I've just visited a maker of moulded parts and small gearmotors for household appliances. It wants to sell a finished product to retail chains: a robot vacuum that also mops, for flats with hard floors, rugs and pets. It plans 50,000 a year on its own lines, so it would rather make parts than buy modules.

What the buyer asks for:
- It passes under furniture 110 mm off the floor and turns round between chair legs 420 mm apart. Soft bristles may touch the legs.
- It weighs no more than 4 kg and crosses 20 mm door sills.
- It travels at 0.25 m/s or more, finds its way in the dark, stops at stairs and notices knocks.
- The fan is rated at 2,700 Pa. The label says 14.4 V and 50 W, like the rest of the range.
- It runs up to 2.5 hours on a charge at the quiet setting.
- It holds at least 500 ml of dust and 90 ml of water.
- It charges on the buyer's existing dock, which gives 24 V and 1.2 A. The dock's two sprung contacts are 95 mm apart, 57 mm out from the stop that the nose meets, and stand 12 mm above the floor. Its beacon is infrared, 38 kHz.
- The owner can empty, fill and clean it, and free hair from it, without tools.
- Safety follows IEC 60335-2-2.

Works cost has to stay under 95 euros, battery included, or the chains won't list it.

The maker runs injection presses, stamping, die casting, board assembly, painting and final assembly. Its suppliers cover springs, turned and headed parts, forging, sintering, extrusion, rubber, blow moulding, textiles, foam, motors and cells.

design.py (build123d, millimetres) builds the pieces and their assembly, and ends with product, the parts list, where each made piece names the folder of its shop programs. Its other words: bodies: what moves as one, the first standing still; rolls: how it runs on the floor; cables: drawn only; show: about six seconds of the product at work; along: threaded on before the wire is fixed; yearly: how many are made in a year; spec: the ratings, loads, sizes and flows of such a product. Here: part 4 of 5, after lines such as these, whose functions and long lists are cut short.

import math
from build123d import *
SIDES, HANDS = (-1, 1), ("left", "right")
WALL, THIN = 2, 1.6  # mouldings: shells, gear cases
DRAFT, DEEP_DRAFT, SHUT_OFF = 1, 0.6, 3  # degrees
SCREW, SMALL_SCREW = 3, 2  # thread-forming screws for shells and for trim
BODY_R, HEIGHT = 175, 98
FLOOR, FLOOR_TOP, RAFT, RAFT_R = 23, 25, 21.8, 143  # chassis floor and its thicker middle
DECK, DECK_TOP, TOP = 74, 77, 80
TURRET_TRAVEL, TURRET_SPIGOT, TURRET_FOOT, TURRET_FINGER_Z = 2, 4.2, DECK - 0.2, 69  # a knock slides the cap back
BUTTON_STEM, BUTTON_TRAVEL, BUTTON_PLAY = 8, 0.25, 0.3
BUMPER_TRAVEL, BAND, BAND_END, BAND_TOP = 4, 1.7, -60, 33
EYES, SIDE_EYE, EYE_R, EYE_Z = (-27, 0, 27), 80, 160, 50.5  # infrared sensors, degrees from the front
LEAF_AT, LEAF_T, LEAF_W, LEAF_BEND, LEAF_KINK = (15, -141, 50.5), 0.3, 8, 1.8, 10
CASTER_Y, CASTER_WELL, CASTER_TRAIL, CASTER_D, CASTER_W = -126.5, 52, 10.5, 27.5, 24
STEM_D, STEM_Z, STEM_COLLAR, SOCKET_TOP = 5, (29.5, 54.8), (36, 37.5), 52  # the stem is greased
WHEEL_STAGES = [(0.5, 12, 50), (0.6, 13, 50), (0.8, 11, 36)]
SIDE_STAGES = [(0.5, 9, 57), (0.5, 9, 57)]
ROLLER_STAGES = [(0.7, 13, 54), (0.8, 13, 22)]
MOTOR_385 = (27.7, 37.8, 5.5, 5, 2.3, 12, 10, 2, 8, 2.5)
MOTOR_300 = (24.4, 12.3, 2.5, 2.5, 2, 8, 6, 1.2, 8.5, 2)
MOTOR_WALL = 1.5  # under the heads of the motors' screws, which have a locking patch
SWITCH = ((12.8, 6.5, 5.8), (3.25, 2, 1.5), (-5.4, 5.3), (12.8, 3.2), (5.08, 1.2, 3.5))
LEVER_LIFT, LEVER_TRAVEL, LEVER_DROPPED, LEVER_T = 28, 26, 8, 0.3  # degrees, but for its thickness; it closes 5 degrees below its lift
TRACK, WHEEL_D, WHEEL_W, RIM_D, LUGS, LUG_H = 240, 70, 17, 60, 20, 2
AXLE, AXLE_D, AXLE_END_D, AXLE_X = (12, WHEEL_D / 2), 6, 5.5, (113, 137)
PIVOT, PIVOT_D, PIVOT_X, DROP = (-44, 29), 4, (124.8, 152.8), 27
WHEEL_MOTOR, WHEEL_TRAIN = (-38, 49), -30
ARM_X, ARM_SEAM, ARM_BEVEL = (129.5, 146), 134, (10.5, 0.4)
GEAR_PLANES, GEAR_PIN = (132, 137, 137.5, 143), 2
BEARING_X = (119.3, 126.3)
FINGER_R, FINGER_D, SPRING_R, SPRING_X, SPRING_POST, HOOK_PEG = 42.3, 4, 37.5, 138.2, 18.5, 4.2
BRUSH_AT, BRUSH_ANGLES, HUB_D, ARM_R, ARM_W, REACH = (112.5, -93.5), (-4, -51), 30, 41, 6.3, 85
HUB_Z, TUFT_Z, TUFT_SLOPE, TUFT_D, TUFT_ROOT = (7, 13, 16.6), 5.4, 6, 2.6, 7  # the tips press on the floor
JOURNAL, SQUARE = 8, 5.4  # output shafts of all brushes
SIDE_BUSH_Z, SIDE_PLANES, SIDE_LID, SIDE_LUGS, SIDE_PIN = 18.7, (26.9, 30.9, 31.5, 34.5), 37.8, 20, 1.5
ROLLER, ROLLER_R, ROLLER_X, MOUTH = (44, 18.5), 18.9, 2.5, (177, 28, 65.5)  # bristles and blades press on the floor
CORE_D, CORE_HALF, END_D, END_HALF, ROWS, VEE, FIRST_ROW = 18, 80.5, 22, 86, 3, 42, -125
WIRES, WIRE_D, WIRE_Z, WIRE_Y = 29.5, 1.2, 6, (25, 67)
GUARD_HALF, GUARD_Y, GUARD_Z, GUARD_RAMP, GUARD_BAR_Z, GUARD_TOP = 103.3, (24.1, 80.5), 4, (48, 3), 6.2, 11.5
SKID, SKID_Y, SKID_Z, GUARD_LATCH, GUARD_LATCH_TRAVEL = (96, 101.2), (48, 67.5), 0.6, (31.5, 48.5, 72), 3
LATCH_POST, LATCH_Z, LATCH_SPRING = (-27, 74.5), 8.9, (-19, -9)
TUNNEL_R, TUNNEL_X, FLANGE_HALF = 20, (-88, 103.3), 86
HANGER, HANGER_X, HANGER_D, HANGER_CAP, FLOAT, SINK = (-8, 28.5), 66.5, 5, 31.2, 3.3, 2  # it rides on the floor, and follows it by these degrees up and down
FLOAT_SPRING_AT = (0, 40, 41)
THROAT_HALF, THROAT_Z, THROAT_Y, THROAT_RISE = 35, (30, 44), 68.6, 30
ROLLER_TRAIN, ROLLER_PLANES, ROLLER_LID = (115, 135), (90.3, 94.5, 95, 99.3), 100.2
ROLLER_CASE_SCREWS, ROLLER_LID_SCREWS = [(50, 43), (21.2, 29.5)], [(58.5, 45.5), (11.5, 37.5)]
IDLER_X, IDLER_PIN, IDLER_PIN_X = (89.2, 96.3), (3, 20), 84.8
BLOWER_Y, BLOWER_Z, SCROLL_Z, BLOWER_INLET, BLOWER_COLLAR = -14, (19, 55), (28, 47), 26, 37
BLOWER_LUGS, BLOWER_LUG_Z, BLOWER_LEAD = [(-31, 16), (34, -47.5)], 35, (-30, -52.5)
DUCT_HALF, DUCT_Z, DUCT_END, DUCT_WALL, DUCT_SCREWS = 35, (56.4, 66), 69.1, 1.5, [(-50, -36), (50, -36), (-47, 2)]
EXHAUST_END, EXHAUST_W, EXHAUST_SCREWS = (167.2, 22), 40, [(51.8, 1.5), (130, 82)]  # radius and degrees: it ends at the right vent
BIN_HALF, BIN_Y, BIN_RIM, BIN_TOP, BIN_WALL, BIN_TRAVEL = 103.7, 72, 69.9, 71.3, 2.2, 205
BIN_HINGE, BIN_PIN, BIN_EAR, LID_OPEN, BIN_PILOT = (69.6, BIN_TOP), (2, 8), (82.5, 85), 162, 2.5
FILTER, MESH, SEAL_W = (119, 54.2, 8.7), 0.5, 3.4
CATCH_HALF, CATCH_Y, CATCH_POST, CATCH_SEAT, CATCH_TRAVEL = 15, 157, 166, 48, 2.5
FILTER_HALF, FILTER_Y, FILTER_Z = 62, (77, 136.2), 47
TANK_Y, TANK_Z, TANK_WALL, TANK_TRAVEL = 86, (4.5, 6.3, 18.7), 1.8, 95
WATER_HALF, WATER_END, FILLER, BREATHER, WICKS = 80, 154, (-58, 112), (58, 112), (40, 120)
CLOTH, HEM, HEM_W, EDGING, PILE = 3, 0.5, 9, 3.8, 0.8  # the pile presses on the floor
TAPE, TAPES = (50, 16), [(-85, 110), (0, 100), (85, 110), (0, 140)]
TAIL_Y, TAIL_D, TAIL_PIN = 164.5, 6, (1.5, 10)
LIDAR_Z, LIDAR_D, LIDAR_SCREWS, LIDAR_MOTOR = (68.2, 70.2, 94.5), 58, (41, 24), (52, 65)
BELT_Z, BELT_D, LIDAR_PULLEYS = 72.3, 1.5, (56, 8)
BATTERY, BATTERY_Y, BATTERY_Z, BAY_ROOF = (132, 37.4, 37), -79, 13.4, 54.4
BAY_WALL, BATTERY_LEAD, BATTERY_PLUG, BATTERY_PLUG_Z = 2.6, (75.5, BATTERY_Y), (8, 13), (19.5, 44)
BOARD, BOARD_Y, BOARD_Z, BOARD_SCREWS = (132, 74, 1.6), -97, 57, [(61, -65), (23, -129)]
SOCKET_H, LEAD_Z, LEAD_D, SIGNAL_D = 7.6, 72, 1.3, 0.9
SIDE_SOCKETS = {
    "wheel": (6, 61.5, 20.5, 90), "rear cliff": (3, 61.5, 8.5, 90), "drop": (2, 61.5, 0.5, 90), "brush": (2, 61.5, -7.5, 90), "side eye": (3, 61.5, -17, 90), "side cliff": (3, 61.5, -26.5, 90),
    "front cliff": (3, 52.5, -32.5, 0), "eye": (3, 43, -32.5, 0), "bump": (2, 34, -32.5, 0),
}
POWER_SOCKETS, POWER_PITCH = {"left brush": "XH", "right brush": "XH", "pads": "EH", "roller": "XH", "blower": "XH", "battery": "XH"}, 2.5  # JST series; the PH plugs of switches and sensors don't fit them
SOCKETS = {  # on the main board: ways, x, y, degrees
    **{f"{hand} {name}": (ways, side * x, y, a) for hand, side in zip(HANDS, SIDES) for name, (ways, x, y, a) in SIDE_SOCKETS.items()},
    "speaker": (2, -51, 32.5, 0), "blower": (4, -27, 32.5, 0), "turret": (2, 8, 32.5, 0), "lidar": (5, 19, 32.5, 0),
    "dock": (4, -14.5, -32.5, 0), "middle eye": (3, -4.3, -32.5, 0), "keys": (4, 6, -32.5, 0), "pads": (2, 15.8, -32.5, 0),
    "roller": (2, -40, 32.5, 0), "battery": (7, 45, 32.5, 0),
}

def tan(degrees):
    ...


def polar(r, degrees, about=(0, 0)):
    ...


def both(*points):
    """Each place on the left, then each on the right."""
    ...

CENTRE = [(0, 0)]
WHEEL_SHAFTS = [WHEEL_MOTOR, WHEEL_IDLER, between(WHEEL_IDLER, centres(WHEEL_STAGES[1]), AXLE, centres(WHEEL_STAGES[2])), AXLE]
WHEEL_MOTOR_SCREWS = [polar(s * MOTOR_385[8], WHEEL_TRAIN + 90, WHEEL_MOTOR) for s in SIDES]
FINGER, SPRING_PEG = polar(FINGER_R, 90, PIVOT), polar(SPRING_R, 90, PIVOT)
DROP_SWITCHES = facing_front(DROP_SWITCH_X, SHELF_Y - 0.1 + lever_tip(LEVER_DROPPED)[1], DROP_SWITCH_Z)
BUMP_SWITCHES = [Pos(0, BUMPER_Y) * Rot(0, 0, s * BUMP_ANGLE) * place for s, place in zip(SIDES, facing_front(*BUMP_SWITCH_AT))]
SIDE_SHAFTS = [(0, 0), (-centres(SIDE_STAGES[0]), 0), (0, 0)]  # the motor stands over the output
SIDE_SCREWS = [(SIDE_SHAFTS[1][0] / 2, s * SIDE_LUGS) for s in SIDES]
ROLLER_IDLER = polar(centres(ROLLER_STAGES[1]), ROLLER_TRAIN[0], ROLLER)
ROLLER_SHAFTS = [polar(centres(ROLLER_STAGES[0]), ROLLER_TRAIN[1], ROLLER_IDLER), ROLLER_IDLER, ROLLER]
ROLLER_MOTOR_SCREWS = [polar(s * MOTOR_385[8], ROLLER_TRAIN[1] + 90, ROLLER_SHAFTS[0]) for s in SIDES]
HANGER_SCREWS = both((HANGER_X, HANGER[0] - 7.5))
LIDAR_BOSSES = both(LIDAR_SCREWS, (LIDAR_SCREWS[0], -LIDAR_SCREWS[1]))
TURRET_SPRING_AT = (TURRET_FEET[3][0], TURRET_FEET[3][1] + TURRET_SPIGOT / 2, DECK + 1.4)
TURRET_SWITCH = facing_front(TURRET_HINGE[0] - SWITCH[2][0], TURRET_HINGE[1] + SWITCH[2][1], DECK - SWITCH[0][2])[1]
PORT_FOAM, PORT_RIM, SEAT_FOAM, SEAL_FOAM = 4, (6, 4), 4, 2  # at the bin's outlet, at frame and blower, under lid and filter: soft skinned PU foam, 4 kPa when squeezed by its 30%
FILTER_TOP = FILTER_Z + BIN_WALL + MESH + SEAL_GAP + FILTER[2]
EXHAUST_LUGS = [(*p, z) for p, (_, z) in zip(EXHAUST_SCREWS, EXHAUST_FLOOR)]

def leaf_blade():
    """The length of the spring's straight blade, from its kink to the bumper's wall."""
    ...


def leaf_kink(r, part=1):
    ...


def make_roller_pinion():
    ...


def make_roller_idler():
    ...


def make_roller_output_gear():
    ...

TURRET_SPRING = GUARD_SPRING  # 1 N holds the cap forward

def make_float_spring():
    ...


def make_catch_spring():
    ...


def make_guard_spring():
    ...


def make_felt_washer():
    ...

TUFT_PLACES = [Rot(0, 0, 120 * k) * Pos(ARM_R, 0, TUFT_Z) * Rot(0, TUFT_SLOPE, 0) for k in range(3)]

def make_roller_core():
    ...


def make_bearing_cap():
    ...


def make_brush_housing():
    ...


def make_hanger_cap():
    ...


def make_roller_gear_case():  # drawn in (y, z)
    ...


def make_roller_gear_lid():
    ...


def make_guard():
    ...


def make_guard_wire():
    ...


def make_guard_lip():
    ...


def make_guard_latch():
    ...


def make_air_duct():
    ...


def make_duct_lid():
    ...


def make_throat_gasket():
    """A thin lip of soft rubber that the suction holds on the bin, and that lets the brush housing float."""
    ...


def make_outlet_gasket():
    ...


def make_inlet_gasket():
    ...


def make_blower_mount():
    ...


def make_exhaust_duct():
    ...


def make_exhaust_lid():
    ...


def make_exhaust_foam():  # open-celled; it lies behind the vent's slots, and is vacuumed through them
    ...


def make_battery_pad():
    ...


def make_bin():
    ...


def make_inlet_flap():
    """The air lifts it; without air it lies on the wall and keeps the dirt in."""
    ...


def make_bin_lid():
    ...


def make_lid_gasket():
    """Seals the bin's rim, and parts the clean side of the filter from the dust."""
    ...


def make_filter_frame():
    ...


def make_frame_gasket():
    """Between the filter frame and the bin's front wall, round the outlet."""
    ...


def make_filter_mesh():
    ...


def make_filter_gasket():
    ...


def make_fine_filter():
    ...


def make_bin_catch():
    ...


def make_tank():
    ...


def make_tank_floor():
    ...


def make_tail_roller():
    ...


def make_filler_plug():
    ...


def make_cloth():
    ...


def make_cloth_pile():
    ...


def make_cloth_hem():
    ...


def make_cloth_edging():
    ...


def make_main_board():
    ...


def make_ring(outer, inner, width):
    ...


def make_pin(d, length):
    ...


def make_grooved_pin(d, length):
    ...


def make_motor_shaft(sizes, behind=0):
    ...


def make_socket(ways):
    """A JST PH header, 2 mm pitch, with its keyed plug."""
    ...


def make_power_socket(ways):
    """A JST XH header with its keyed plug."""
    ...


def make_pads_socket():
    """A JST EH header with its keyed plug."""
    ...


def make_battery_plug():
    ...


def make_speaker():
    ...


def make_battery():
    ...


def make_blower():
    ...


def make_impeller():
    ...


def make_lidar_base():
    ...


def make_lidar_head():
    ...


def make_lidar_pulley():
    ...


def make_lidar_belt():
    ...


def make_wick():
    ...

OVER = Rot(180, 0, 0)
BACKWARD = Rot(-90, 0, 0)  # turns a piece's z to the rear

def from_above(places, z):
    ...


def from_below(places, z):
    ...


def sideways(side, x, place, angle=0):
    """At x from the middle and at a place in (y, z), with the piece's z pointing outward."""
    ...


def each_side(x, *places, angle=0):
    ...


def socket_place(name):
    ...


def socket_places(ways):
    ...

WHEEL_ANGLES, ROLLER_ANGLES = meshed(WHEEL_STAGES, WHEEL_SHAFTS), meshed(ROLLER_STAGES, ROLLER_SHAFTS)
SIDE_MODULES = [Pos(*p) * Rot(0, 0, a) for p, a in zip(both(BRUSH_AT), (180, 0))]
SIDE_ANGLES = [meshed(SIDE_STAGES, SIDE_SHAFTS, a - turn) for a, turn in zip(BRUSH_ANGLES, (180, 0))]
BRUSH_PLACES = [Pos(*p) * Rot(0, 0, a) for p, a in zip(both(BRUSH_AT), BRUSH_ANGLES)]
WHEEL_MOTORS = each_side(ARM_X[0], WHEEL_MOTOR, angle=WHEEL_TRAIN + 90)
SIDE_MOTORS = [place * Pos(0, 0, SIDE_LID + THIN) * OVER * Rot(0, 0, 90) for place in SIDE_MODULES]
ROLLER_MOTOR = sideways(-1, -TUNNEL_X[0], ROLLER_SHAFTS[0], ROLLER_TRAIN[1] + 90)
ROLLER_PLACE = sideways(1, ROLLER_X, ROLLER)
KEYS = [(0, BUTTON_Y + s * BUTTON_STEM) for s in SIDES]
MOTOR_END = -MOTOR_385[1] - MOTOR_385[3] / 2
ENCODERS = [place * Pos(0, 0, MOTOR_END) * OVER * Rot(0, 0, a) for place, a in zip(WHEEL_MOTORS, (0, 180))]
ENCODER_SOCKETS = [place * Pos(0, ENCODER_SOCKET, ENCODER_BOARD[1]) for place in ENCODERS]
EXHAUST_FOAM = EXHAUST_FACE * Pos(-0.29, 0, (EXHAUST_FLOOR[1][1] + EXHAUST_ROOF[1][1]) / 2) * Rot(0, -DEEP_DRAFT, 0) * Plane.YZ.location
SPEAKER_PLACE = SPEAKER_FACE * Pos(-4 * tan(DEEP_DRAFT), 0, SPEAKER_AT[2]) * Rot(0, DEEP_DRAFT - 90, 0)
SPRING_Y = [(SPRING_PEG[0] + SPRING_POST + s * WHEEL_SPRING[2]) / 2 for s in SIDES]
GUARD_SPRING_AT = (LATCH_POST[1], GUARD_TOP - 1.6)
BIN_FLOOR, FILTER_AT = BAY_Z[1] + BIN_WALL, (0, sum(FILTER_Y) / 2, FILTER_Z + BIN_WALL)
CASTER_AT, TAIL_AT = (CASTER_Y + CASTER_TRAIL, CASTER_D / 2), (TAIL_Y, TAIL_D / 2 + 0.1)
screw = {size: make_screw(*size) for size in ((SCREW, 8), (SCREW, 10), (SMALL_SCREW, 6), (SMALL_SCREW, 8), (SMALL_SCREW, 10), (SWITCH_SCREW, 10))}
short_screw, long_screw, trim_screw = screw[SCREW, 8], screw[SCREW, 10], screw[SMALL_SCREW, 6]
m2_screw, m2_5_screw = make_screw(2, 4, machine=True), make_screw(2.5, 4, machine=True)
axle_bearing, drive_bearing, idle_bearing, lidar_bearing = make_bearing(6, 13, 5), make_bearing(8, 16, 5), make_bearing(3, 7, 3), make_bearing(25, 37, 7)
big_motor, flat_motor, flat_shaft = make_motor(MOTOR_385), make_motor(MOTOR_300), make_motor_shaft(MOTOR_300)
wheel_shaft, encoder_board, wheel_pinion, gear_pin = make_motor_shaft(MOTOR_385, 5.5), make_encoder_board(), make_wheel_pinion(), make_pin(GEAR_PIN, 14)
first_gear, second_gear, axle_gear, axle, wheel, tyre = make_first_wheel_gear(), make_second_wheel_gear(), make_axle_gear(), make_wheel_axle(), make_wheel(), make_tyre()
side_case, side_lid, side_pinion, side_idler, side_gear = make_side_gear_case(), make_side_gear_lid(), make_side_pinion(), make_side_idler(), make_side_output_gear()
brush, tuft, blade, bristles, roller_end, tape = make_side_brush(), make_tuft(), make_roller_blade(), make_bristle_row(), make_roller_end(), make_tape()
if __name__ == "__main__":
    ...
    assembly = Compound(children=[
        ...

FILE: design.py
        *[place * m2_5_screw for place in each_side(ARM_X[0] + MOTOR_WALL, *WHEEL_MOTOR_SCREWS)],  # Wheel motor screw
        *[place * encoder_board for place in ENCODERS],  # Encoder board
        *[place * make_socket(6) for place in ENCODER_SOCKETS],  # Encoder socket
        *[place * Pos(0, 0, MOTOR_END - 5.5) * make_ring(12, MOTOR_385[4] + 0.04, 2) for place in WHEEL_MOTORS],  # Encoder magnet
        *[place * wheel_pinion for place in each_side(GEAR_PLANES[0], WHEEL_MOTOR, angle=WHEEL_ANGLES[0])],  # Wheel pinion
        *[place * first_gear for place in each_side(GEAR_PLANES[0], WHEEL_SHAFTS[1], angle=WHEEL_ANGLES[1])],  # First wheel gear
        *[place * second_gear for place in each_side(GEAR_PLANES[0], WHEEL_SHAFTS[2], angle=WHEEL_ANGLES[2])],  # Second wheel gear
        *[place * gear_pin for place in each_side(ARM_X[0] + 0.9, *WHEEL_SHAFTS[1:3])],  # Gear pin
        *[place * axle_gear for place in each_side(GEAR_PLANES[0], AXLE)],  # Axle gear
        *[place * axle for place in each_side(AXLE_X[0], AXLE)],  # Wheel axle
        *[sideways(s, x, AXLE) * axle_bearing[0] for s in SIDES for x in BEARING_X],  # Axle bearing inner
        *[sideways(s, x, AXLE) * axle_bearing[1] for s in SIDES for x in BEARING_X],  # Axle bearing outer
        *[place * wheel for place in each_side(TRACK / 2, AXLE)],  # Wheel
        *[place * tyre for place in each_side(TRACK / 2, AXLE)],  # Tyre

        *[place * side_case for place in SIDE_MODULES],  # Side gear case
        *[place * side_lid for place in SIDE_MODULES],  # Side gear lid
        *[module * place * long_screw for module in SIDE_MODULES for place in from_above(SIDE_SCREWS, SIDE_LID + THIN)],  # Side case screw
        *[place * flat_motor for place in SIDE_MOTORS],  # Side motor
        *[place * flat_shaft for place in SIDE_MOTORS],  # Side motor shaft
        *[place * Pos(s * MOTOR_300[8], 0, THIN) * m2_screw for place in SIDE_MOTORS for s in SIDES],  # Side motor screw
        *[place * Pos(0, 0, SIDE_PLANES[2] - 0.1) * Rot(0, 0, a[0]) * side_pinion for place, a in zip(SIDE_MODULES, SIDE_ANGLES)],  # Side pinion
        *[place * Pos(*SIDE_SHAFTS[1]) * Rot(0, 0, a[1]) * side_idler for place, a in zip(SIDE_MODULES, SIDE_ANGLES)],  # Side idler
        *[place * Pos(*SIDE_SHAFTS[1], FLOOR_TOP) * make_pin(SIDE_PIN, 12) for place in SIDE_MODULES],  # Side idler pin
        *[place * side_gear for place in BRUSH_PLACES],  # Side output gear
        *[place * make_ring(12, JOURNAL, 8) for place in from_above(both(BRUSH_AT), SIDE_BUSH_Z)],  # Side bush
        *[place * make_felt_washer() for place in from_above(both(BRUSH_AT), SIDE_BUSH_Z - 2)],  # Felt washer
        *[place * brush for place in BRUSH_PLACES],  # Side brush
        *[place * arm * tuft for place in BRUSH_PLACES for arm in TUFT_PLACES],  # Tuft
        *[place * make_ring(7, 3.2, 0.5) for place in from_below(both(BRUSH_AT), HUB_Z[0] + 2.8)],  # Hub washer
        *[place * long_screw for place in from_below(both(BRUSH_AT), HUB_Z[0] + 2.3)],  # Hub screw

        Pos() * make_brush_housing(),  # Brush housing-1
        *[place * make_hanger_cap() for place in from_above(both((HANGER_X, HANGER[0])), HANGER_CAP)],  # Hanger cap
        *[place * short_screw for place in from_above(HANGER_SCREWS, HANGER_CAP + WALL)],  # Hanger screw
        Plane.YZ.location * make_roller_gear_case(),  # Roller gear case-1
        Plane.YZ.location * make_roller_gear_lid(),  # Roller gear lid-1
        *[sideways(-1, 1.8 - TUNNEL_X[0], p) * screw[SMALL_SCREW, 8] for p in ROLLER_CASE_SCREWS],  # Roller case screw
        *[sideways(-1, ROLLER_LID + THIN, p) * trim_screw for p in ROLLER_LID_SCREWS],  # Roller lid screw
        ROLLER_MOTOR * big_motor,  # Roller motor-1
        ROLLER_MOTOR * make_motor_shaft(MOTOR_385),  # Roller motor shaft-1
        *[sideways(-1, MOTOR_WALL - TUNNEL_X[0], p) * m2_5_screw for p in ROLLER_MOTOR_SCREWS],  # Roller motor screw
        sideways(-1, ROLLER_PLANES[2] - 0.3, ROLLER_SHAFTS[0], ROLLER_ANGLES[0]) * make_roller_pinion(),  # Roller pinion-1
        sideways(-1, ROLLER_PLANES[0], ROLLER_IDLER, ROLLER_ANGLES[1]) * make_roller_idler(),  # Roller idler-1
        sideways(-1, IDLER_PIN_X, ROLLER_IDLER) * make_pin(*IDLER_PIN),  # Roller idler pin-1
        sideways(-1, ROLLER_PLANES[0], ROLLER) * make_roller_output_gear(),  # Roller output gear-1
        sideways(-1, -3 - TUNNEL_X[0], ROLLER) * drive_bearing[0],  # Drive bearing inner-1
        sideways(-1, -3 - TUNNEL_X[0], ROLLER) * drive_bearing[1],  # Drive bearing outer-1
        ROLLER_PLACE * Rot(0, 0, FIRST_ROW + VEE / 2) * make_roller_core(),  # Roller core-1
        *[ROLLER_PLACE * Rot(a, 0, 0) * roller_end for a in (180, 0)],  # Roller end
        *[ROLLER_PLACE * Rot(0, 0, FIRST_ROW + 360 * k / ROWS) * bristles for k in range(ROWS)],  # Bristle row
        *[ROLLER_PLACE * Rot(0, 0, FIRST_ROW + 360 * (k + 0.5) / ROWS) * blade for k in range(ROWS)],  # Roller blade
        ROLLER_PLACE * Pos(0, 0, CORE_HALF - 5.5) * make_pin(3, 16),  # Idle pin-1
        sideways(1, IDLER_X[0], ROLLER) * idle_bearing[0],  # Idle bearing inner-1
        sideways(1, IDLER_X[0], ROLLER) * idle_bearing[1],  # Idle bearing outer-1
        sideways(1, IDLER_X[0], ROLLER) * make_bearing_cap(),  # Bearing cap-1
        Pos() * make_guard(),  # Guard-1
        *[Pos(ROLLER_X + s * WIRES, WIRE_Y[0], WIRE_Z) * BACKWARD * make_guard_wire() for s in SIDES],  # Guard wire
        sideways(1, ROLLER_X, (MOUTH[2], GUARD_Z + 0.9)) * make_guard_lip(),  # Guard lip-1
        Pos() * make_guard_latch(),  # Guard latch-1
        sideways(1, LATCH_SPRING[0], GUARD_SPRING_AT) * make_guard_spring(),  # Guard spring-1
        Pos(*LATCH_POST, LATCH_Z - 0.2) * OVER * make_ring(6, 2.7, 0.5),  # Latch washer-1
        Pos(*LATCH_POST, LATCH_Z - 0.7) * OVER * trim_screw,  # Latch screw-1
        Pos(0, THROAT_Y, GUARD_TOP) * Rot(DEEP_DRAFT, 0, 0) * Pos(0, 0, sum(THROAT_Z) / 2 - GUARD_TOP) * BACKWARD * make_throat_gasket(),  # Throat gasket-1
        Pos(*FLOAT_SPRING_AT) * make_float_spring(),  # Float spring-1

        Pos(0, BLOWER_Y, FLOOR_TOP) * make_blower_mount(),  # Blower mount-1
        Pos(0, BLOWER_Y) * make_blower(),  # Blower-1
        Pos(0, BLOWER_Y) * make_impeller(),  # Impeller-1
        *[place * long_screw for place in from_above(BLOWER_LUGS, BLOWER_LUG_Z + 2.4)],  # Blower screw
        Pos() * make_exhaust_duct(),  # Exhaust duct-1
        Pos() * make_exhaust_lid(),  # Exhaust lid-1
        EXHAUST_FOAM * make_exhaust_foam(),  # Exhaust foam-1
        *[Pos(x, y, z + THIN) * short_screw for x, y, z in EXHAUST_LUGS],  # Exhaust screw
        Pos(0, BLOWER_Y, BLOWER_Z[1]) * make_inlet_gasket(),  # Inlet gasket-1
        Pos() * make_air_duct(),  # Air duct-1
        Pos() * make_duct_lid(),  # Duct lid-1
        *[place * long_screw for place in from_above(DUCT_SCREWS, DUCT_Z[0] + DUCT_WALL)],  # Duct screw
        Pos(0, DUCT_END, sum(DUCT_Z) / 2 + 0.75) * BACKWARD * make_outlet_gasket(),  # Outlet gasket-1

        Pos() * make_bin(),  # Bin-1
        Pos() * make_inlet_flap(),  # Inlet flap-1
        Pos() * make_bin_lid(),  # Bin lid-1
        Pos(0, 0, BIN_TOP - SEAL_FOAM) * make_lid_gasket(),  # Lid gasket-1
        *[place * make_grooved_pin(*BIN_PIN) for place in each_side(BIN_EAR[1] + 0.2, BIN_HINGE)],  # Bin hinge pin
        Pos() * make_filter_frame(),  # Filter frame-1
        Pos(0, FILTER_Y[0], FILTER_Z) * Rot(90, 0, 0) * make_frame_gasket(),  # Frame gasket-1
        Pos(*FILTER_AT) * make_filter_mesh(),  # Filter mesh-1
        Pos(*FILTER_AT) * Pos(0, 0, MESH) * make_filter_gasket(),  # Filter gasket-1
        Pos(*FILTER_AT[:2], FILTER_TOP - FILTER[2]) * make_fine_filter(),  # Fine filter-1
        Pos() * make_bin_catch(),  # Bin catch-1
        Pos(0, CATCH_POST, BIN_FLOOR) * make_catch_spring(),  # Catch spring-1
        Pos(0, CATCH_POST, CATCH_SEAT + WALL) * make_ring(9, 3.2, 0.8),  # Catch washer-1
        Pos(0, CATCH_POST, CATCH_SEAT + WALL + 0.8) * short_screw,  # Catch screw-1

        Pos() * make_tank(),  # Tank-1
        Pos() * make_tank_floor(),  # Tank floor-1
        Pos(*FILLER, TANK_Z[2] - 1.8) * make_filler_plug(),  # Filler plug-1
        *[place * make_wick() for place in from_above(both(WICKS), TANK_Z[0])],  # Wick
        sideways(1, 0, TAIL_AT) * make_tail_roller(),  # Tail roller-1
        sideways(1, -TAIL_PIN[1] / 2, TAIL_AT) * make_pin(*TAIL_PIN),  # Tail pin-1
        *[place * tape for place in from_above(TAPES, TANK_Z[0] - 0.5)],  # Hook tape
        *[place * tape for place in from_above(TAPES, HEM + CLOTH)],  # Loop tape
        Pos(0, 0, HEM) * make_cloth(),  # Cloth-1
        Pos(0, 0, HEM - PILE) * make_cloth_pile(),  # Cloth pile-1
        Pos(0, TANK_Y - 0.5 + HEM_W / 2) * make_cloth_hem(),  # Cloth hem-1
        Pos() * make_cloth_edging(),  # Cloth edging-1

        Pos() * make_lidar_base(),  # Lidar base-1
        Pos() * make_lidar_head(),  # Lidar head-1
        Pos(0, 0, LIDAR_Z[1] + 2) * lidar_bearing[0],  # Lidar bearing inner-1
        Pos(0, 0, LIDAR_Z[1] + 2) * lidar_bearing[1],  # Lidar bearing outer-1
        Pos(LIDAR_MOTOR[0], 0, LIDAR_MOTOR[1]) * flat_motor,  # Lidar motor-1
        Pos(LIDAR_MOTOR[0], 0) * make_lidar_pulley(),  # Lidar pulley-1
        Pos(0, 0, BELT_Z) * make_lidar_belt(),  # Lidar belt-1
        *[place * trim_screw for place in from_below(LIDAR_BOSSES, LIDAR_Z[0])],  # Lidar screw
        Pos(0, BATTERY_Y, BATTERY_Z) * make_battery(),  # Battery-1
        Pos(0, BATTERY_Y, BATTERY_Z + BATTERY[2]) * make_battery_pad(),  # Battery pad-1
        Pos(*BATTERY_LEAD) * make_battery_plug(),  # Battery plug-1
        SPEAKER_PLACE * make_speaker(),  # Speaker-1
        Pos(0, BOARD_Y, BOARD_Z) * make_main_board(),  # Main board-1
        *[place * trim_screw for place in from_above(both(*BOARD_SCREWS), BOARD_Z + BOARD[2])],  # Board screw
        *[place * make_socket(2) for place in socket_places(2)],  # Two-way socket
        *[place * make_socket(3) for place in socket_places(3)],  # Three-way socket
        *[place * make_socket(4) for place in socket_places(4)],  # Four-way socket
        *[place * make_socket(5) for place in socket_places(5)],  # Five-way socket
        *[place * make_socket(6) for place in socket_places(6)],  # Six-way socket
        *[socket_place(f"{hand} brush") * make_power_socket(SIDE_SOCKETS["brush"][0]) for hand in HANDS],  # Brush socket
        socket_place("pads") * make_pads_socket(),  # Pads socket-1
        socket_place("roller") * make_power_socket(SOCKETS["roller"][0]),  # Roller socket-1
        socket_place("blower") * make_power_socket(SOCKETS["blower"][0]),  # Blower socket-1
        socket_place("battery") * make_power_socket(SOCKETS["battery"][0]),  # Battery socket-1
    ])


# The product
BLACK, BLUE, SMOKED = "#26272a plastic", "#0aa0e0 plastic", "#08080a plastic"
IVORY, FOAM, CLOTH_BLUE = "#e9e6dc plastic", "#303030 foam", "#00a6fb fabric"
MADE = {
    ("PC-ABS V0", BLACK): ["Chassis", "Bottom cover", "Upper shell"],
    ("ABS", BLACK): [
        "Bumper", "Bumper strip", "Left wheel housing", "Right wheel housing", "Left arm case", "Right arm case",
        "Left arm lid", "Right arm lid", "Wheel", "Side gear case", "Side gear lid", "Brush housing", "Hanger cap", "Roller gear case", "Roller gear lid",
        "Roller end", "Bearing cap", "Cliff screen", "Guard", "Guard latch", "Air duct", "Duct lid", "Exhaust duct", "Exhaust lid", "Filter frame", "Bin catch", "Tank", "Tank floor"],
    ("ABS", "#3c3d41 plastic"): ["Top plate", "Button"],
    ("PC-ABS", "#3c3d41 plastic"): ["Turret cap"],
    ("ABS", BLUE): ["Roller core"],
    ("PC", SMOKED): ["Bumper window", "Side window", "Cliff window"],
    ("PC", "#55585c clear plastic"): ["Bin"],
    ("ABS", "#55585c clear plastic"): ["Bin lid"],
    ("acetal (POM)", IVORY): ["Wheel pinion", "Second wheel gear", "Side pinion", "Side output gear", "Roller pinion", "Roller output gear"],
    ("acetal (POM)", BLACK): ["Caster holder", "Tail roller"],
    ("PA6", IVORY): ["First wheel gear", "Axle gear", "Side idler", "Roller idler"],
    ("PA6", BLUE): ["Caster wheel"],
    ("TPE", "#7c7e80 rubber"): ["Tyre"],
    ("TPU", BLUE): ["Side brush"],
    ("rubber NBR", "#0aa0e0 rubber"): ["Roller blade"],
    ("rubber EPDM", "black rubber"): ["Guard lip", "Filler plug", "Throat gasket", "Inlet flap"],
    ("foam", FOAM): ["Outlet gasket", "Inlet gasket", "Lid gasket", "Frame gasket", "Filter gasket", "Blower mount", "Exhaust foam", "Battery pad"],
    ("felt", "grey felt"): ["Felt washer"],
    ("fabric", CLOTH_BLUE): ["Cloth", "Cloth pile", "Cloth edging"],
    ("fabric", "#1e96f5 fabric"): ["Cloth hem"],
    ("fabric", "white fabric"): ["Filter mesh"],
    ("PET", "#1b1a1c plastic"): ["Label"],
    ("PET", "white plastic"): ["Screw seal"],
    ("aluminium 5052-H32", "#606266 anodised aluminium"): ["Turret disc"],
    ("brass C260", "nickel"): ["Charging pad"],
    ("stainless spring steel 301", "stainless steel"): ["Bumper spring"],
    ("stainless steel 304", "stainless steel"): ["Guard wire", "Catch spring", "Guard spring", "Turret spring", "Float spring"],
    ("spring steel", "zinc steel"): ["Wheel spring"],
    ("cold-heading steel C10C", "zinc steel"): ["Wheel axle", "Caster stem"],
    ("FR4", "green"): ["Main board", "Key board", "Encoder board", "Cliff sensor", "Obstacle sensor", "Dock receiver"],
}
FOLDERS = {"Cliff sensor": "sensor_board", "Obstacle sensor": "sensor_board", "Turret spring": "guard_spring"}
SCREWS = {
    "TAPPING 3x10": ["Cover screw", "Shell screw", "Side case screw", "Hub screw", "Blower screw", "Duct screw"],
    "TAPPING 3x8": ["Housing screw", "Hanger screw", "Exhaust screw", "Catch screw"],
    "TAPPING 2x6": ["Plate screw", "Key board screw", "Strip screw", "Spring screw", "Roller lid screw", "Latch screw", "Lidar screw", "Board screw"],
    "TAPPING 2x8": ["Roller case screw"],
    "TAPPING 2x10": ["Turret screw", "Arm screw"],
    "TAPPING 1.6x10": ["Bump switch screw", "Drop switch screw"],
    "ISO7045 M2.5x4": ["Wheel motor screw", "Roller motor screw"],
    "ISO7045 M2x4": ["Side motor screw"],
    "ISO7089 M3": ["Hub washer"],
    "ISO7089 M2.5": ["Latch washer", "Turret washer"],
}
STANDARD = {
    "Caster clip": "DIN6799 4", "Caster axle": "ISO2338 3x32", "Pivot pin": "ISO2338 4x28", "Gear pin": "ISO2338 2x14", "Side idler pin": "ISO2338 1.5x12",
    "Roller idler pin": "ISO2338 3x20", "Tail pin": "ISO2338 1.5x10",
    **{f"{use} bearing {ring}": f"BEARING {size}" for use, size in (("Axle", 686), ("Drive", 688), ("Idle", 683)) for ring in ("inner", "outer")},
}

LIDAR_UNIT, BLOWER_UNIT = "laser distance sensor, 360 degrees, 5 V, with motor and belt", "brushless fan motor with impeller, scroll and driver, 14.4 V 24 W, 2700 Pa"
SWITCH_UNIT = "lever detector switch 12.8 x 6.5 x 5.8, closes after 1 of its 5.5 mm, 0.35 N, 0.1 A, solder pins"
KEY_SWITCH = "tactile switch 6 x 6 x 4.3, gull wing, 1.6 N"
TAPE_UNIT = "hook and loop tape 50 x 16, hooks self-adhesive, loops to sew"


def bought(name, finish, material, grams, **more):
    return {"bought": name, "finish": finish, "material": material, "grams": grams, **more}


def motor(use, name, sizes, grams):
    holes = [{"male": False, "d": sizes[9], "pitch": 0.45 if sizes[9] > 2 else 0.4, "from": [s * sizes[8], 0, 0], "to": [s * sizes[8], 0, -3]} for s in SIDES]
    return {f"{use} motor": bought(name, "zinc steel", "steel", grams[0], threads=holes), f"{use} motor shaft": bought(name, "steel", "steel", grams[1])}


UNITS = {
    **motor("Wheel", "brushed DC motor, size 385, 14.4 V, 5400 rpm, 6 mN m, knurled shaft, with rear shaft", MOTOR_385, (74, 1.9)),
    **motor("Roller", "brushed DC motor, size 385, 14.4 V, 9500 rpm, 8 mN m, knurled shaft", MOTOR_385, (74, 1.7)),
    **motor("Side", "flat brushed DC motor, size 300, 12 V, 5500 rpm, 0.7 mN m, knurled shaft", MOTOR_300, (21.3, 0.5)),
    **{f"{use} switch": bought(SWITCH_UNIT, "black plastic", "PBT", 0.5) for use in ("Bump", "Drop", "Turret")},
    **{f"{use} lever": bought(SWITCH_UNIT, "stainless steel", "steel", 0.1) for use in ("Bump", "Drop", "Turret")},
    "Key switch": bought(KEY_SWITCH, "steel", "PA6", 0.2),
    "Key plunger": bought(KEY_SWITCH, "black plastic", "PA6", 0.02),
    "Encoder magnet": bought("ring magnet 12 x 2.3 x 2, 14 poles, plastic-bonded ferrite", "black plastic", "ferrite", 0.8),
    "Side bush": bought("sintered bronze bush 8 x 12 x 8", "bronze", "sintered bronze", 3.4),
    "Catch washer": bought("large or penny washer ISO7093 M3, 9 x 0.8, zinc steel", "zinc steel", "steel", 0.35),
    "Idle pin": bought("half-length grooved pin 3 x 16, steel, ISO 8745", "steel", "steel", 0.9),
    "Bin hinge pin": bought("grooved pin 2 x 8, round head, steel, ISO 8746", "stainless steel", "steel", 0.25),
    "Tuft": bought("tuft of nylon bristles 0.15 x 51, fused at its root", "#96928a plastic", "PA6", 0.3, flexible=True),
    "Bristle row": bought("strip brush, nylon bristles 9 high on a flexible back", "#0c0c0d plastic", "PA6", 3),
    "Blower": bought(BLOWER_UNIT, "black plastic", "PC-ABS", 112),
    "Impeller": bought(BLOWER_UNIT, "grey plastic", "PC", 18),
    "Fine filter": bought("pleated filter H11, 119 x 54 x 9", "white card", "card", 14),
    "Wick": bought("capillary plug 9 x 6 with flange and barb, sintered polyethylene", "white plastic", "HDPE", 0.2),
    "Hook tape": bought(TAPE_UNIT, "black fabric", "PA6", 0.3),
    "Loop tape": bought(TAPE_UNIT, "white fabric", "PA6", 0.3),
    "Lidar base": bought(LIDAR_UNIT, "black plastic", "PC", 58),
    "Lidar head": bought(LIDAR_UNIT, SMOKED, "PC", 76),
    "Lidar bearing inner": bought(LIDAR_UNIT, "steel", "steel", 8),
    "Lidar bearing outer": bought(LIDAR_UNIT, "steel", "steel", 14),
    "Lidar motor": bought(LIDAR_UNIT, "zinc steel", "steel", 21.3),
    "Lidar pulley": bought(LIDAR_UNIT, "white plastic", "acetal (POM)", 0.7),
    "Lidar belt": bought(LIDAR_UNIT, "black rubber", "rubber", 0.5),
    "Battery": bought("lithium-ion pack 4S2P 18650, 14.4 V 5 Ah 72 Wh, with protection board and thermistor", "#2a62c8 plastic", "PVC", 400),
    "Battery plug": bought("panel socket with its plug, 8 ways, 3 mm pitch, 5 A a pin", "black plastic", "PA6", 2.5),
    "Speaker": bought("loudspeaker 28 mm, 8 ohm 0.5 W", "zinc steel", "steel", 5),
    **{f"{word} socket": bought(f"JST PH header B{n}B-PH-K with its plug, 2 A a pin", "white plastic", "PA6", 0.1 * n) for word, n in (("Two-way", 2), ("Three-way", 3), ("Four-way", 4), ("Five-way", 5), ("Six-way", 6), ("Encoder", 6))},
    **{f"{name.split()[-1].title()} socket": bought(f"JST {series} header B{n}B-{series}-A with its plug, 3 A a pin", "white plastic", "PA6", 0.2 * n)
       for name, (n, *_) in SOCKETS.items() if (series := POWER_SOCKETS.get(name))},
}
PIECES = {
    **{name: {"folder": FOLDERS.get(name, name.lower().replace(" ", "_")), "material": material, "finish": finish} for (material, finish), names in MADE.items() for name in names},
    **{name: {"bought": size, "finish": "blackened steel"} for size, names in SCREWS.items() for name in names},
    **{name: {"bought": size} for name, size in STANDARD.items()},
    **UNITS,
}
PIECES["Bumper spring"]["flexible"] = True
PIECES["Charging pad"]["set"] = True

UP, DOWN, REAR, FRONT, RIGHT, LEFT = [0, 0, 1], [0, 0, -1], [0, 1, 0], [0, -1, 0], [1, 0, 0], [-1, 0, 0]


def copies(name, count, lot=0):
    """The names of one lot of copies; the left side has the first lot."""
    return [f"{name}-{lot * count + k + 1}" for k in range(count)]


def one(*names, lot=0):
    return [f"{name}-{lot + 1}" for name in names]


def put(names, way=None, travel=40, **more):
    return {"put": names if isinstance(names, list) else [names], **({"from": way, "travel": travel} if way else {}), **more}


def group(name, *steps):
    return {"group": name, "steps": list(steps)}


def hinge(name, on, at, axis, **more):
    return {"name": name, "type": "hinge", "on": on, "moves": name, "at": list(at), "axis": axis, **more}


def slide(name, on, at, axis, travel, **more):
    return {"name": name, "type": "slide", "on": on, "moves": name, "at": list(at), "axis": axis, "range": [0, travel], **more}


def stop(joint, at, *between):
    return {"joint": joint, "at": at, "between": list(between)}


def train(stages, joints, gears):
    """Each shaft follows the next; joints and gears run from the motor to the output."""
    return [{"follows": joints[k], "drive": joints[k + 1], "ratio": -s[2] / s[1], "between": gears[k:k + 2]} for k, s in enumerate(stages)]


def drive(joint, by, rated, peak, rpm):
    return {"joint": joint, "by": by, "rated": rated, "peak": peak, "speed": 6 * rpm}


def fitted(join, *pairs):
    return [[a, b, join] for a, others in pairs for b in ([others] if isinstance(others, str) else others)]


def merged(*modules):
    out = {}
    for key, value in (item for module in modules for item in module.items()):
        out[key] = {**out.get(key, {}), **value} if isinstance(value, dict) else out.get(key, []) + value
    return out


def lead(corners, colour, d, end="frame"):
    """A core through these corners, each rounded; where its far end rides on another body, the last span hangs free."""
    p = [Vector(*c) for c in corners]
    ways = [(b - a).normalized() for a, b in zip(p, p[1:])]
    points = [(p[0], ways[0])]
    for corner, come, go in zip(p[1:], ways, ways[1:]):
        reach = 3.5 * d * tan(come.get_angle(go) / 2)
        points += [(corner - come * reach, come), (corner + go * reach, go)]
    points = points + [(p[-1], ways[-1])] if end == "frame" else points[:-2] + [(p[-1], ways[-1])]
    bodies = ["frame"] * (len(points) - 1) + [end]
    return {"d": d, "finish": f"{colour} rubber", "through": [[body, [round(c, 2) for c in at], [round(c, 3) for c in way]] for body, (at, way) in zip(bodies, points)]}


def loom(starts, corners, ends, colours, d=SIGNAL_D, end="frame"):
    """Cores that leave their pins, run as one bundle through the corners and part to their terminals."""
    middle = lambda terminals: sum((bend for _, bend in terminals), Vector()) / len(terminals)
    p, count, cores = [middle(starts), *[Vector(*c) for c in corners], middle(ends)], len(starts), []
    ways = [(b - a).normalized() for a, b in zip(p, p[1:])]
    spread = (d / 2 + 0.05) / math.sin(math.pi / count) if count > 1 else 0
    for k, (start, finish, colour) in enumerate(zip(starts, ends, colours.split())):
        beside, run = ways[0].cross(Vector(*UP)).normalized().rotate(Axis((0, 0, 0), ways[0]), 360 * k / count), []
        for corner, come, go in zip(p[1:], ways, ways[1:]):
            after = beside.rotate(Axis((0, 0, 0), come.cross(go)), come.get_angle(go))
            run, beside = run + [corner + (beside + after) * (spread / (1 + beside.dot(after)))], after
        cores.append(lead([*start, *run, *finish[::-1]], colour, d, end))
    return cores


def terminals(place, points, z, out):
    """Where cores end on a piece, and where each bends, that far out along the piece's z."""
    return [[(place * Pos(x, y, h)).position for h in (z, z + out)] for x, y in points]


def row(ways, *numbers, pitch=2):
    return [(pitch * (k - (ways + 1) / 2), 0) for k in numbers or range(1, ways + 1)]


def pins(name, *numbers):
    """Pins of a plug on the main board."""
    places = row(SOCKETS[name][0], *numbers, pitch=POWER_PITCH if name in POWER_SOCKETS else 2)
    return terminals(socket_place(name), places, SOCKET_H, LEAD_Z - BOARD_Z - BOARD[2] - SOCKET_H)


def switch_tabs(place, up):
    """The common and the closing terminal of a switch that lies flat."""
    return [t for x in (-SWITCH[4][0], 0) for t in terminals(Pos((place * Pos(x, -4.4)).position), CENTRE, SWITCH[4][1] / 2, up)]


def lever(name, place, side):
    return hinge(name, "frame", (place * Pos(*SWITCH[2])).position, [0, 0, side], range=[0, LEVER_TRAVEL])


def wheel_module(lot):
    hand, side = HANDS[lot], SIDES[lot]
    out, inward, n = [side, 0, 0], [-side, 0, 0], lambda name: f"{name}-{lot + 1}"
    housing, case, lid = (f"{hand.title()} {name}-1" for name in ("wheel housing", "arm case", "arm lid"))
    arm, switch = f"{hand} arm", f"{hand} drop switch"
    shafts = [f"{hand} {name}" for name in ("wheel motor", "first gear", "second gear", "wheel")]
    gears, inner, outer = one("Wheel pinion", "First wheel gear", "Second wheel gear", "Axle gear", lot=lot), copies("Axle bearing inner", 2, lot), copies("Axle bearing outer", 2, lot)
    return {
        "bodies": {
            arm: [case, lid, *one("Wheel motor", "Encoder board", "Encoder socket", lot=lot), *outer, *copies("Arm screw", 3, lot), *copies("Wheel motor screw", 2, lot), *copies("Gear pin", 2, lot)],
            shafts[0]: one("Wheel motor shaft", "Encoder magnet", "Wheel pinion", lot=lot), shafts[1]: [gears[1]], shafts[2]: [gears[2]],
            shafts[3]: [*one("Axle gear", "Wheel axle", "Wheel", "Tyre", lot=lot), *inner], switch: [n("Drop lever")]},
        "joins": fitted("press", (housing, n("Pivot pin")), (case, outer + copies("Gear pin", 2, lot)), (n("Wheel axle"), [gears[3], n("Wheel"), *inner]),
                        (n("Wheel motor shaft"), gears[0])) + fitted("solder", (n("Encoder board"), one("Wheel motor", "Encoder socket", lot=lot)))
        + [[n("Tyre"), n("Wheel"), "overmould"], [n("Encoder magnet"), n("Wheel motor shaft"), "glue"]],
        "joints": [hinge(arm, "frame", (side * SPRING_X, *PIVOT), LEFT, range=[0, DROP], lifted=True),
                   *[hinge(name, arm, (side * ARM_SEAM, *p), RIGHT) for name, p in zip(shafts, WHEEL_SHAFTS)],
                   lever(switch, DROP_SWITCHES[lot], side)],
        "stops": [stop(arm, 0, case, housing), stop(arm, DROP, case, housing)],
        "couples": train(WHEEL_STAGES, shafts, gears),
        "followers": [{"joint": switch, "between": [n("Drop lever"), case], "toward": -1}],
        "springs": [{"copy": n("Wheel spring"), "from": [arm, [side * SPRING_X, SPRING_Y[0], SPRING_PEG[1]]], "to": ["frame", [side * SPRING_X, SPRING_Y[1], SPRING_PEG[1]]]}],
        "drives": [drive(shafts[3], one("Wheel motor", "Wheel motor shaft", lot=lot), 0.2, 0.5, 85)],
        "order": [
            group(f"{hand} motor", put(one("Wheel motor", "Wheel motor shaft", lot=lot)), put(gears[0], out), put(n("Encoder board"), inward), put(one("Encoder magnet", "Encoder socket", lot=lot), inward)),
            group(f"{hand} axle", put(n("Wheel axle")), put(gears[3], out)),
            group(f"{hand} tyre", put(n("Wheel")), put(n("Tyre"), out)),
            group(f"{hand} gear arm", put(case), put([inner[1], outer[1]], out), put(f"@{hand} motor", inward), put(copies("Wheel motor screw", 2, lot), out),
                  put(copies("Gear pin", 2, lot), out), put(f"@{hand} axle", out),  # a tube backs the outboard bearing's inner ring through the empty inboard seat
                  put([inner[0], outer[0]], inward),  # a flat sleeve presses both rings at once, with the case and the axle's gear end backed
                  put(f"@{hand} tyre", inward),  # the wheel is pressed on while the axle's other end can be backed
                  put(gears[1], out), put(gears[2], out), put(lid, out), put(copies("Arm screw", 3, lot), out)),
            group(f"{hand} wheel module", put(housing), put(f"@{hand} gear arm", DOWN, 60), put(n("Pivot pin"), out), put(one("Drop switch", "Drop lever", lot=lot), UP),
                  put(n("Drop switch screw"), UP), put(n("Wheel spring"), out)),
            put(f"@{hand} wheel module", path=[[0, -3.5, 0], [0, 0, 80]]), put(copies("Housing screw", 3, lot), UP, 60)],
    }


def side_module(lot):
    hand, n = HANDS[lot], lambda name: f"{name}-{lot + 1}"
    shafts, gears = [f"{hand} {name}" for name in ("brush motor", "brush idler", "brush")], one("Side pinion", "Side idler", "Side output gear", lot=lot)
    tufts, case = copies("Tuft", 3, lot), n("Side gear case")
    return {
        "bodies": {shafts[0]: [n("Side motor shaft"), gears[0]], shafts[1]: [gears[1]], shafts[2]: [gears[2], *one("Side brush", "Hub washer", "Hub screw", lot=lot), *tufts]},
        "joins": fitted("press", (case, one("Side bush", "Side idler pin", lot=lot)), (n("Side motor shaft"), gears[0])) + fitted("overmould", (n("Side brush"), tufts))
        + fitted("snap", (n("Side brush"), n("Hub washer"))) + [[n("Felt washer"), case, "glue"]],  # a hand pulls the brush off
        "joints": [hinge(name, "frame", (SIDE_MODULES[lot] * Pos(*p, FLOOR)).position, UP) for name, p in zip(shafts, SIDE_SHAFTS)],
        "couples": train(SIDE_STAGES, shafts, gears),
        "bends": [[tufts[1], f"{hand.title()} {name}-1"] for name in ("arm case", "arm lid")],  # a hanging arm bends whichever tuft lies under it
        "drives": [drive(shafts[2], one("Side motor", "Side motor shaft", lot=lot), 0.02, 0.08, 125)],
        "order": [
            group(f"{hand} side lid", put(n("Side gear lid")), put(one("Side motor", "Side motor shaft", lot=lot), UP), put(copies("Side motor screw", 2, lot), DOWN), put(gears[0], DOWN)),
            group(f"{hand} side gears", put(case), put(one("Side bush", "Side idler pin", lot=lot), UP), put(gears[2], UP), put(gears[1], UP), put(f"@{hand} side lid", UP), put(n("Felt washer"), DOWN)),
            put(f"@{hand} side gears", UP, 70), put(copies("Side case screw", 2, lot), UP)],
    }


def side_brush_steps(lot):
    ways = [[*polar(1, BRUSH_ANGLES[lot] + 120 * k), -tan(TUFT_SLOPE)] for k in range(3)]
    return [group(f"{HANDS[lot]} side brush", put(f"Side brush-{lot + 1}"), *[put(tuft, way, 15) for tuft, way in zip(copies("Tuft", 3, lot), ways)]),
            put(f"@{HANDS[lot]} side brush", DOWN), put(f"Hub washer-{lot + 1}", DOWN), put(f"Hub screw-{lot + 1}", DOWN)]


def roller_module():
    shafts, gears = ["roller motor", "roller idler", "roller"], one("Roller pinion", "Roller idler", "Roller output gear")
    housing, case, ends, latch_at = "Brush housing-1", "Roller gear case-1", copies("Roller end", 2), (LATCH_SPRING[0], *GUARD_SPRING_AT)
    strips = [(name, FIRST_ROW + 360 * (k + half) / ROWS + VEE / 2) for kind, half in (("Bristle row", 0), ("Roller blade", 0.5)) for k, name in enumerate(copies(kind, ROWS))]
    screws = [*copies("Roller case screw", 2), *copies("Roller motor screw", 2)]
    return {
        "bodies": {
            "brush housing": [housing, case, *screws, *copies("Roller lid screw", 2), *copies("Guard wire", 2), *one(
                "Roller gear lid", "Roller motor", "Roller idler pin", "Drive bearing outer", "Idle bearing outer", "Bearing cap", "Guard", "Guard lip", "Guard spring", "Latch washer", "Latch screw", "Throat gasket")],
            shafts[0]: ["Roller motor shaft-1", gears[0]], shafts[1]: [gears[1]],
            shafts[2]: [gears[2], *ends, *[name for name, _ in strips], *one("Drive bearing inner", "Roller core", "Idle pin", "Idle bearing inner")], "guard latch": ["Guard latch-1"]},
        "joins": fitted("press", (case, one("Drive bearing outer", "Roller idler pin")), ("Roller motor shaft-1", gears[0]), (gears[2], "Drive bearing inner-1"), ("Idle pin-1", [ends[1], "Idle bearing inner-1"]),
                        ("Bearing cap-1", "Idle bearing outer-1"))
        + fitted("glue", ("Roller core-1", ends + [name for name, _ in strips]), ("Guard-1", "Guard lip-1"), (housing, "Throat gasket-1"))
        + fitted("overmould", ("Guard-1", copies("Guard wire", 2))) + [["Guard-1", housing, "snap"]],  # the latch locks the guard, and a hand takes it off to change the roller
        "joints": [hinge("brush housing", "frame", (0, *HANGER), RIGHT, range=[-SINK, FLOAT], lifted=True), *[hinge(name, "brush housing", (TUNNEL_X[0], *p), RIGHT) for name, p in zip(shafts, ROLLER_SHAFTS)],
                   slide("guard latch", "brush housing", latch_at, RIGHT, GUARD_LATCH_TRAVEL)],
        "stops": [stop("brush housing", -SINK, housing, "Chassis-1"), stop("brush housing", FLOAT, housing, "Hanger cap-1"),
                  stop("guard latch", 0, "Guard latch-1", housing), stop("guard latch", GUARD_LATCH_TRAVEL, "Guard latch-1", housing)],
        "couples": train(ROLLER_STAGES, shafts, gears),
        "springs": [{"copy": "Guard spring-1", "from": ["guard latch", list(latch_at)], "to": ["brush housing", [LATCH_SPRING[1], *GUARD_SPRING_AT]]},
                    {"copy": "Float spring-1", "from": ["brush housing", list(FLOAT_SPRING_AT)], "to": ["frame", [*FLOAT_SPRING_AT[:2], DUCT_Z[0]]]}],
        "bends": [["Throat gasket-1", "Bin-1"]],
        "drives": [drive("roller", one("Roller motor", "Roller motor shaft"), 0.045, 0.25, 1200)],
        "order": [
            group("roller gears", put(case), put(one("Roller motor", "Roller motor shaft"), RIGHT), put(screws[2:], LEFT), put(gears[0], LEFT), put(one("Drive bearing inner", "Drive bearing outer"), LEFT), put("Roller idler pin-1", LEFT)),
            group("latch", put("Guard latch-1"), put("Guard spring-1", RIGHT)),
            group("brush module", put(housing), put("@roller gears", LEFT, 60), put(screws[:2], LEFT), put(gears[2], LEFT), put(gears[1], LEFT), put("Roller gear lid-1", LEFT), put(copies("Roller lid screw", 2), LEFT),
                  put("@latch", DOWN), put("Latch washer-1", DOWN), put("Latch screw-1", DOWN), put("Throat gasket-1", REAR)),
            put("@brush module", UP, 70), put(copies("Hanger cap", 2), UP), put(copies("Hanger screw", 2), UP), put("Float spring-1", UP),
            group("idle end", put("Bearing cap-1"), put(one("Idle bearing inner", "Idle bearing outer"), LEFT)),
            group("brush roller", put("Roller core-1"), *[put(name, [0, *polar(1, a)]) for name, a in strips], put(ends[0], LEFT), put(ends[1], RIGHT), put("Idle pin-1", RIGHT), put("@idle end", RIGHT)),
            put("@brush roller", path=[[4.6, 0, 0], [0, 0, -45]]),
            group("brush guard", put(copies("Guard wire", 2)), put("Guard-1", UP), put("Guard lip-1", DOWN)),
            put("@brush guard", DOWN, aside={"Guard latch-1": [GUARD_LATCH_TRAVEL, 0, 0]})],
    }


def front_fittings():
    windows, eyes, cliffs = ["Bumper window-1", *copies("Side window", 2)], copies("Obstacle sensor", 5), copies("Cliff sensor", 6)
    panes, screens = copies("Cliff window", 6), copies("Cliff screen", 6)
    leaves = [[s * LEAF_AT[0], LEAF_AT[1], LEAF_AT[2]] for s in SIDES]
    tip = polar(leaf_blade(), -LEAF_KINK, leaf_kink(LEAF_BEND))
    return {
        "bodies": {"bumper": ["Bumper-1", "Bumper strip-1", *windows, *copies("Strip screw", 8)], **{f"{hand} bump switch": one("Bump lever", lot=k) for k, hand in enumerate(HANDS)},
                   "caster": one("Caster holder", "Caster stem", "Caster clip", "Caster axle"), "caster wheel": ["Caster wheel-1"]},
        "joins": fitted("glue", ("Bumper-1", windows), ("Chassis-1", [*eyes, "Dock receiver-1", *panes]), *zip(panes, cliffs), *zip(panes, screens))
        + [["Caster holder-1", "Caster stem-1", "press"], *[[contact, "Chassis-1", "stake"] for contact in copies("Charging pad", 2)]]
        + fitted("snap", ("Caster axle-1", "Caster holder-1"), ("Caster clip-1", "Caster stem-1"), ("Battery plug-1", "Chassis-1")),
        "joints": [slide("bumper", "frame", (0, -BODY_R, FLOOR), REAR, BUMPER_TRAVEL),  # it also turns a little and gives 2.5 sideways
                   *[lever(f"{hand} bump switch", place, s) for hand, place, s in zip(HANDS, BUMP_SWITCHES, SIDES)],
                   hinge("caster", "frame", (0, CASTER_Y, STEM_COLLAR[1]), UP), hinge("caster wheel", "caster", (0, *CASTER_AT), RIGHT)],
        "stops": [stop("bumper", at, "Bumper strip-1", "Chassis-1") for at in (0, BUMPER_TRAVEL)],
        "followers": [{"joint": f"{hand} bump switch", "between": [f"Bump lever-{k + 1}", "Bumper-1"], "toward": -1} for k, hand in enumerate(HANDS)],
        "springs": [{"copy": f"Bumper spring-{k + 1}", "from": ["frame", at], "to": ["bumper", [at[0] + s * tip[0], at[1] + tip[1], at[2] + s * (LEAF_W / 2 + 2)]]} for k, (s, at) in enumerate(zip(SIDES, leaves))],
        "order": [
            put("Chassis-1"), put(panes, DOWN), put(screens, UP), put([*cliffs, "Speaker-1", "Battery plug-1"], UP, 60), put(copies("Charging pad", 2), DOWN), put(copies("Bumper spring", 2), UP),
            put(copies("Spring screw", 2), UP), put(eyes, UP), put("Dock receiver-1", UP), *[put(one("Bump switch", "Bump lever", lot=k), UP) for k in range(2)], put(copies("Bump switch screw", 2), UP),
            group("caster roll", put("Caster wheel-1"), put("Caster axle-1", RIGHT)),
            group("swivel caster", put("Caster holder-1"), put("Caster stem-1", UP), put("@caster roll", DOWN)), put("@swivel caster", DOWN, 60), put("Caster clip-1", FRONT, 10)],
    }


def air_and_boards():
    sockets = [f"{word}-way socket-{k + 1}" for word, ways in (("Two", 2), ("Three", 3), ("Four", 4), ("Five", 5), ("Six", 6)) for k in range(len(socket_places(ways)))]
    sockets += copies("Brush socket", 2) + one("Pads socket", "Roller socket", "Blower socket", "Battery socket")
    return {
        "bodies": {"fan": ["Impeller-1"]},
        "joins": fitted("glue", ("Blower-1", "Inlet gasket-1"), ("Exhaust duct-1", "Exhaust foam-1"), ("Air duct-1", "Outlet gasket-1"), ("Chassis-1", one("Speaker", "Blower mount")), ("Battery-1", "Battery pad-1"))
        + fitted("weld", ("Duct lid-1", "Air duct-1"), ("Exhaust lid-1", "Exhaust duct-1")) + fitted("solder", ("Main board-1", sockets)),
        "joints": [hinge("fan", "frame", (0, BLOWER_Y, SCROLL_Z[0]), UP)],
        "drives": [drive("fan", one("Blower", "Impeller"), 0.01, 0.02, 16000)],
        "order": [
            put("Blower mount-1", UP),
            group("suction fan", put(one("Blower", "Impeller")), put("Inlet gasket-1", UP)), put("@suction fan", UP, 60), put(copies("Blower screw", 2), UP),
            group("exhaust", put("Exhaust duct-1"), put("Exhaust lid-1", UP), put("Exhaust foam-1", [*polar(1, EXHAUST_END[1]), 0])), put("@exhaust", UP, 60), put(copies("Exhaust screw", 2), UP),
            group("duct", put("Air duct-1"), put("Duct lid-1", UP), put("Outlet gasket-1", REAR)), put("@duct", UP), put(copies("Duct screw", 3), UP),
            group("controller", put("Main board-1"), put(sockets, UP)), put("@controller", UP), put(copies("Board screw", 4), UP)],
    }


def top_and_covers():
    lidar = one("Lidar base", "Lidar head", "Lidar bearing inner", "Lidar bearing outer", "Lidar motor", "Lidar pulley", "Lidar belt")
    keys, side_ways = ("start key", "home key"), [[*polar(1, s * SIDE_EYE - 90), 0] for s in SIDES]
    washers, screws, (x, y, z) = copies("Turret washer", 3), copies("Turret screw", 3), TURRET_SPRING_AT
    return {
        "bodies": {"lidar": one("Lidar head", "Lidar bearing outer"), "lidar motor": ["Lidar pulley-1"], **{key: one("Button", "Key plunger", lot=k) for k, key in enumerate(keys)},
                   "turret": ["Turret cap-1", "Turret disc-1", *washers, *screws], "turret switch": ["Turret lever-1"]},
        "joins": fitted("solder", ("Key board-1", copies("Key switch", 2))) + fitted("glue", ("Turret cap-1", "Turret disc-1"), ("Upper shell-1", "Turret switch-1"), ("Bottom cover-1", "Label-1"), ("Cover screw-5", "Screw seal-1")),
        "joints": [hinge("lidar", "frame", (0, 0, BELT_Z), UP), hinge("lidar motor", "frame", (LIDAR_MOTOR[0], 0, BELT_Z), UP),
                   slide("turret", "frame", (0, 0, TOP), REAR, TURRET_TRAVEL), lever("turret switch", TURRET_SWITCH, 1),
                   *[slide(key, "frame", (*p, TOP), DOWN, BUTTON_TRAVEL, range=[-BUTTON_PLAY, BUTTON_TRAVEL]) for key, p in zip(keys, KEYS)]],  # in its play a key lifts off the plunger
        "stops": [s for k, key in enumerate(keys) for s in (stop(key, -BUTTON_PLAY, f"Button-{k + 1}", "Top plate-1"), stop(key, BUTTON_TRAVEL, *one("Key plunger", "Key switch", lot=k)))]
        + [stop("turret", at, "Turret cap-1", "Top plate-1") for at in (0, TURRET_TRAVEL)],
        "followers": [{"joint": "turret switch", "between": ["Turret lever-1", "Turret cap-1"], "toward": -1}],
        "springs": [{"copy": "Turret spring-1", "from": ["turret", [x, y, z]], "to": ["frame", [x, y + TURRET_SPRING[2], z]]}],
        "couples": [{"follows": "lidar motor", "drive": "lidar", "between": one("Lidar pulley", "Lidar head"), "belt": "Lidar belt-1"}],
        "drives": [drive("lidar", one("Lidar motor", "Lidar pulley"), 0.003, 0.015, 300)],
        "order": [
            group("keys", put("Key board-1"), *[put(one("Key switch", "Key plunger", lot=k), UP) for k in range(2)]),
            group("top", put("Upper shell-1"), put("Turret spring-1", UP), put("Top plate-1", UP), put(copies("Plate screw", 8), DOWN), put("Turret cap-1", UP), put("Turret disc-1", UP),
                  put(washers, DOWN), put(screws, DOWN), put(one("Turret switch", "Turret lever"), DOWN), put(lidar, DOWN, 60),
                  put(copies("Lidar screw", 4), DOWN), put(copies("Button", 2), DOWN), put("@keys", DOWN), put(copies("Key board screw", 2), DOWN)),
            put("@top", UP, 80), put(copies("Shell screw", 8), DOWN, 70),
            group("front", put("Bumper-1"), put("Bumper window-1", FRONT), *[put(name, way) for name, way in zip(copies("Side window", 2), side_ways)]), put("@front", FRONT, 200),
            put("Bumper strip-1", DOWN), put(copies("Strip screw", 8), DOWN), group("cells", put("Battery-1"), put("Battery pad-1", UP)), put("@cells", DOWN, 60),
            put("Bottom cover-1", DOWN), put(copies("Cover screw", 6), DOWN), put(one("Label", "Screw seal"), DOWN), *side_brush_steps(0), *side_brush_steps(1)],
    }
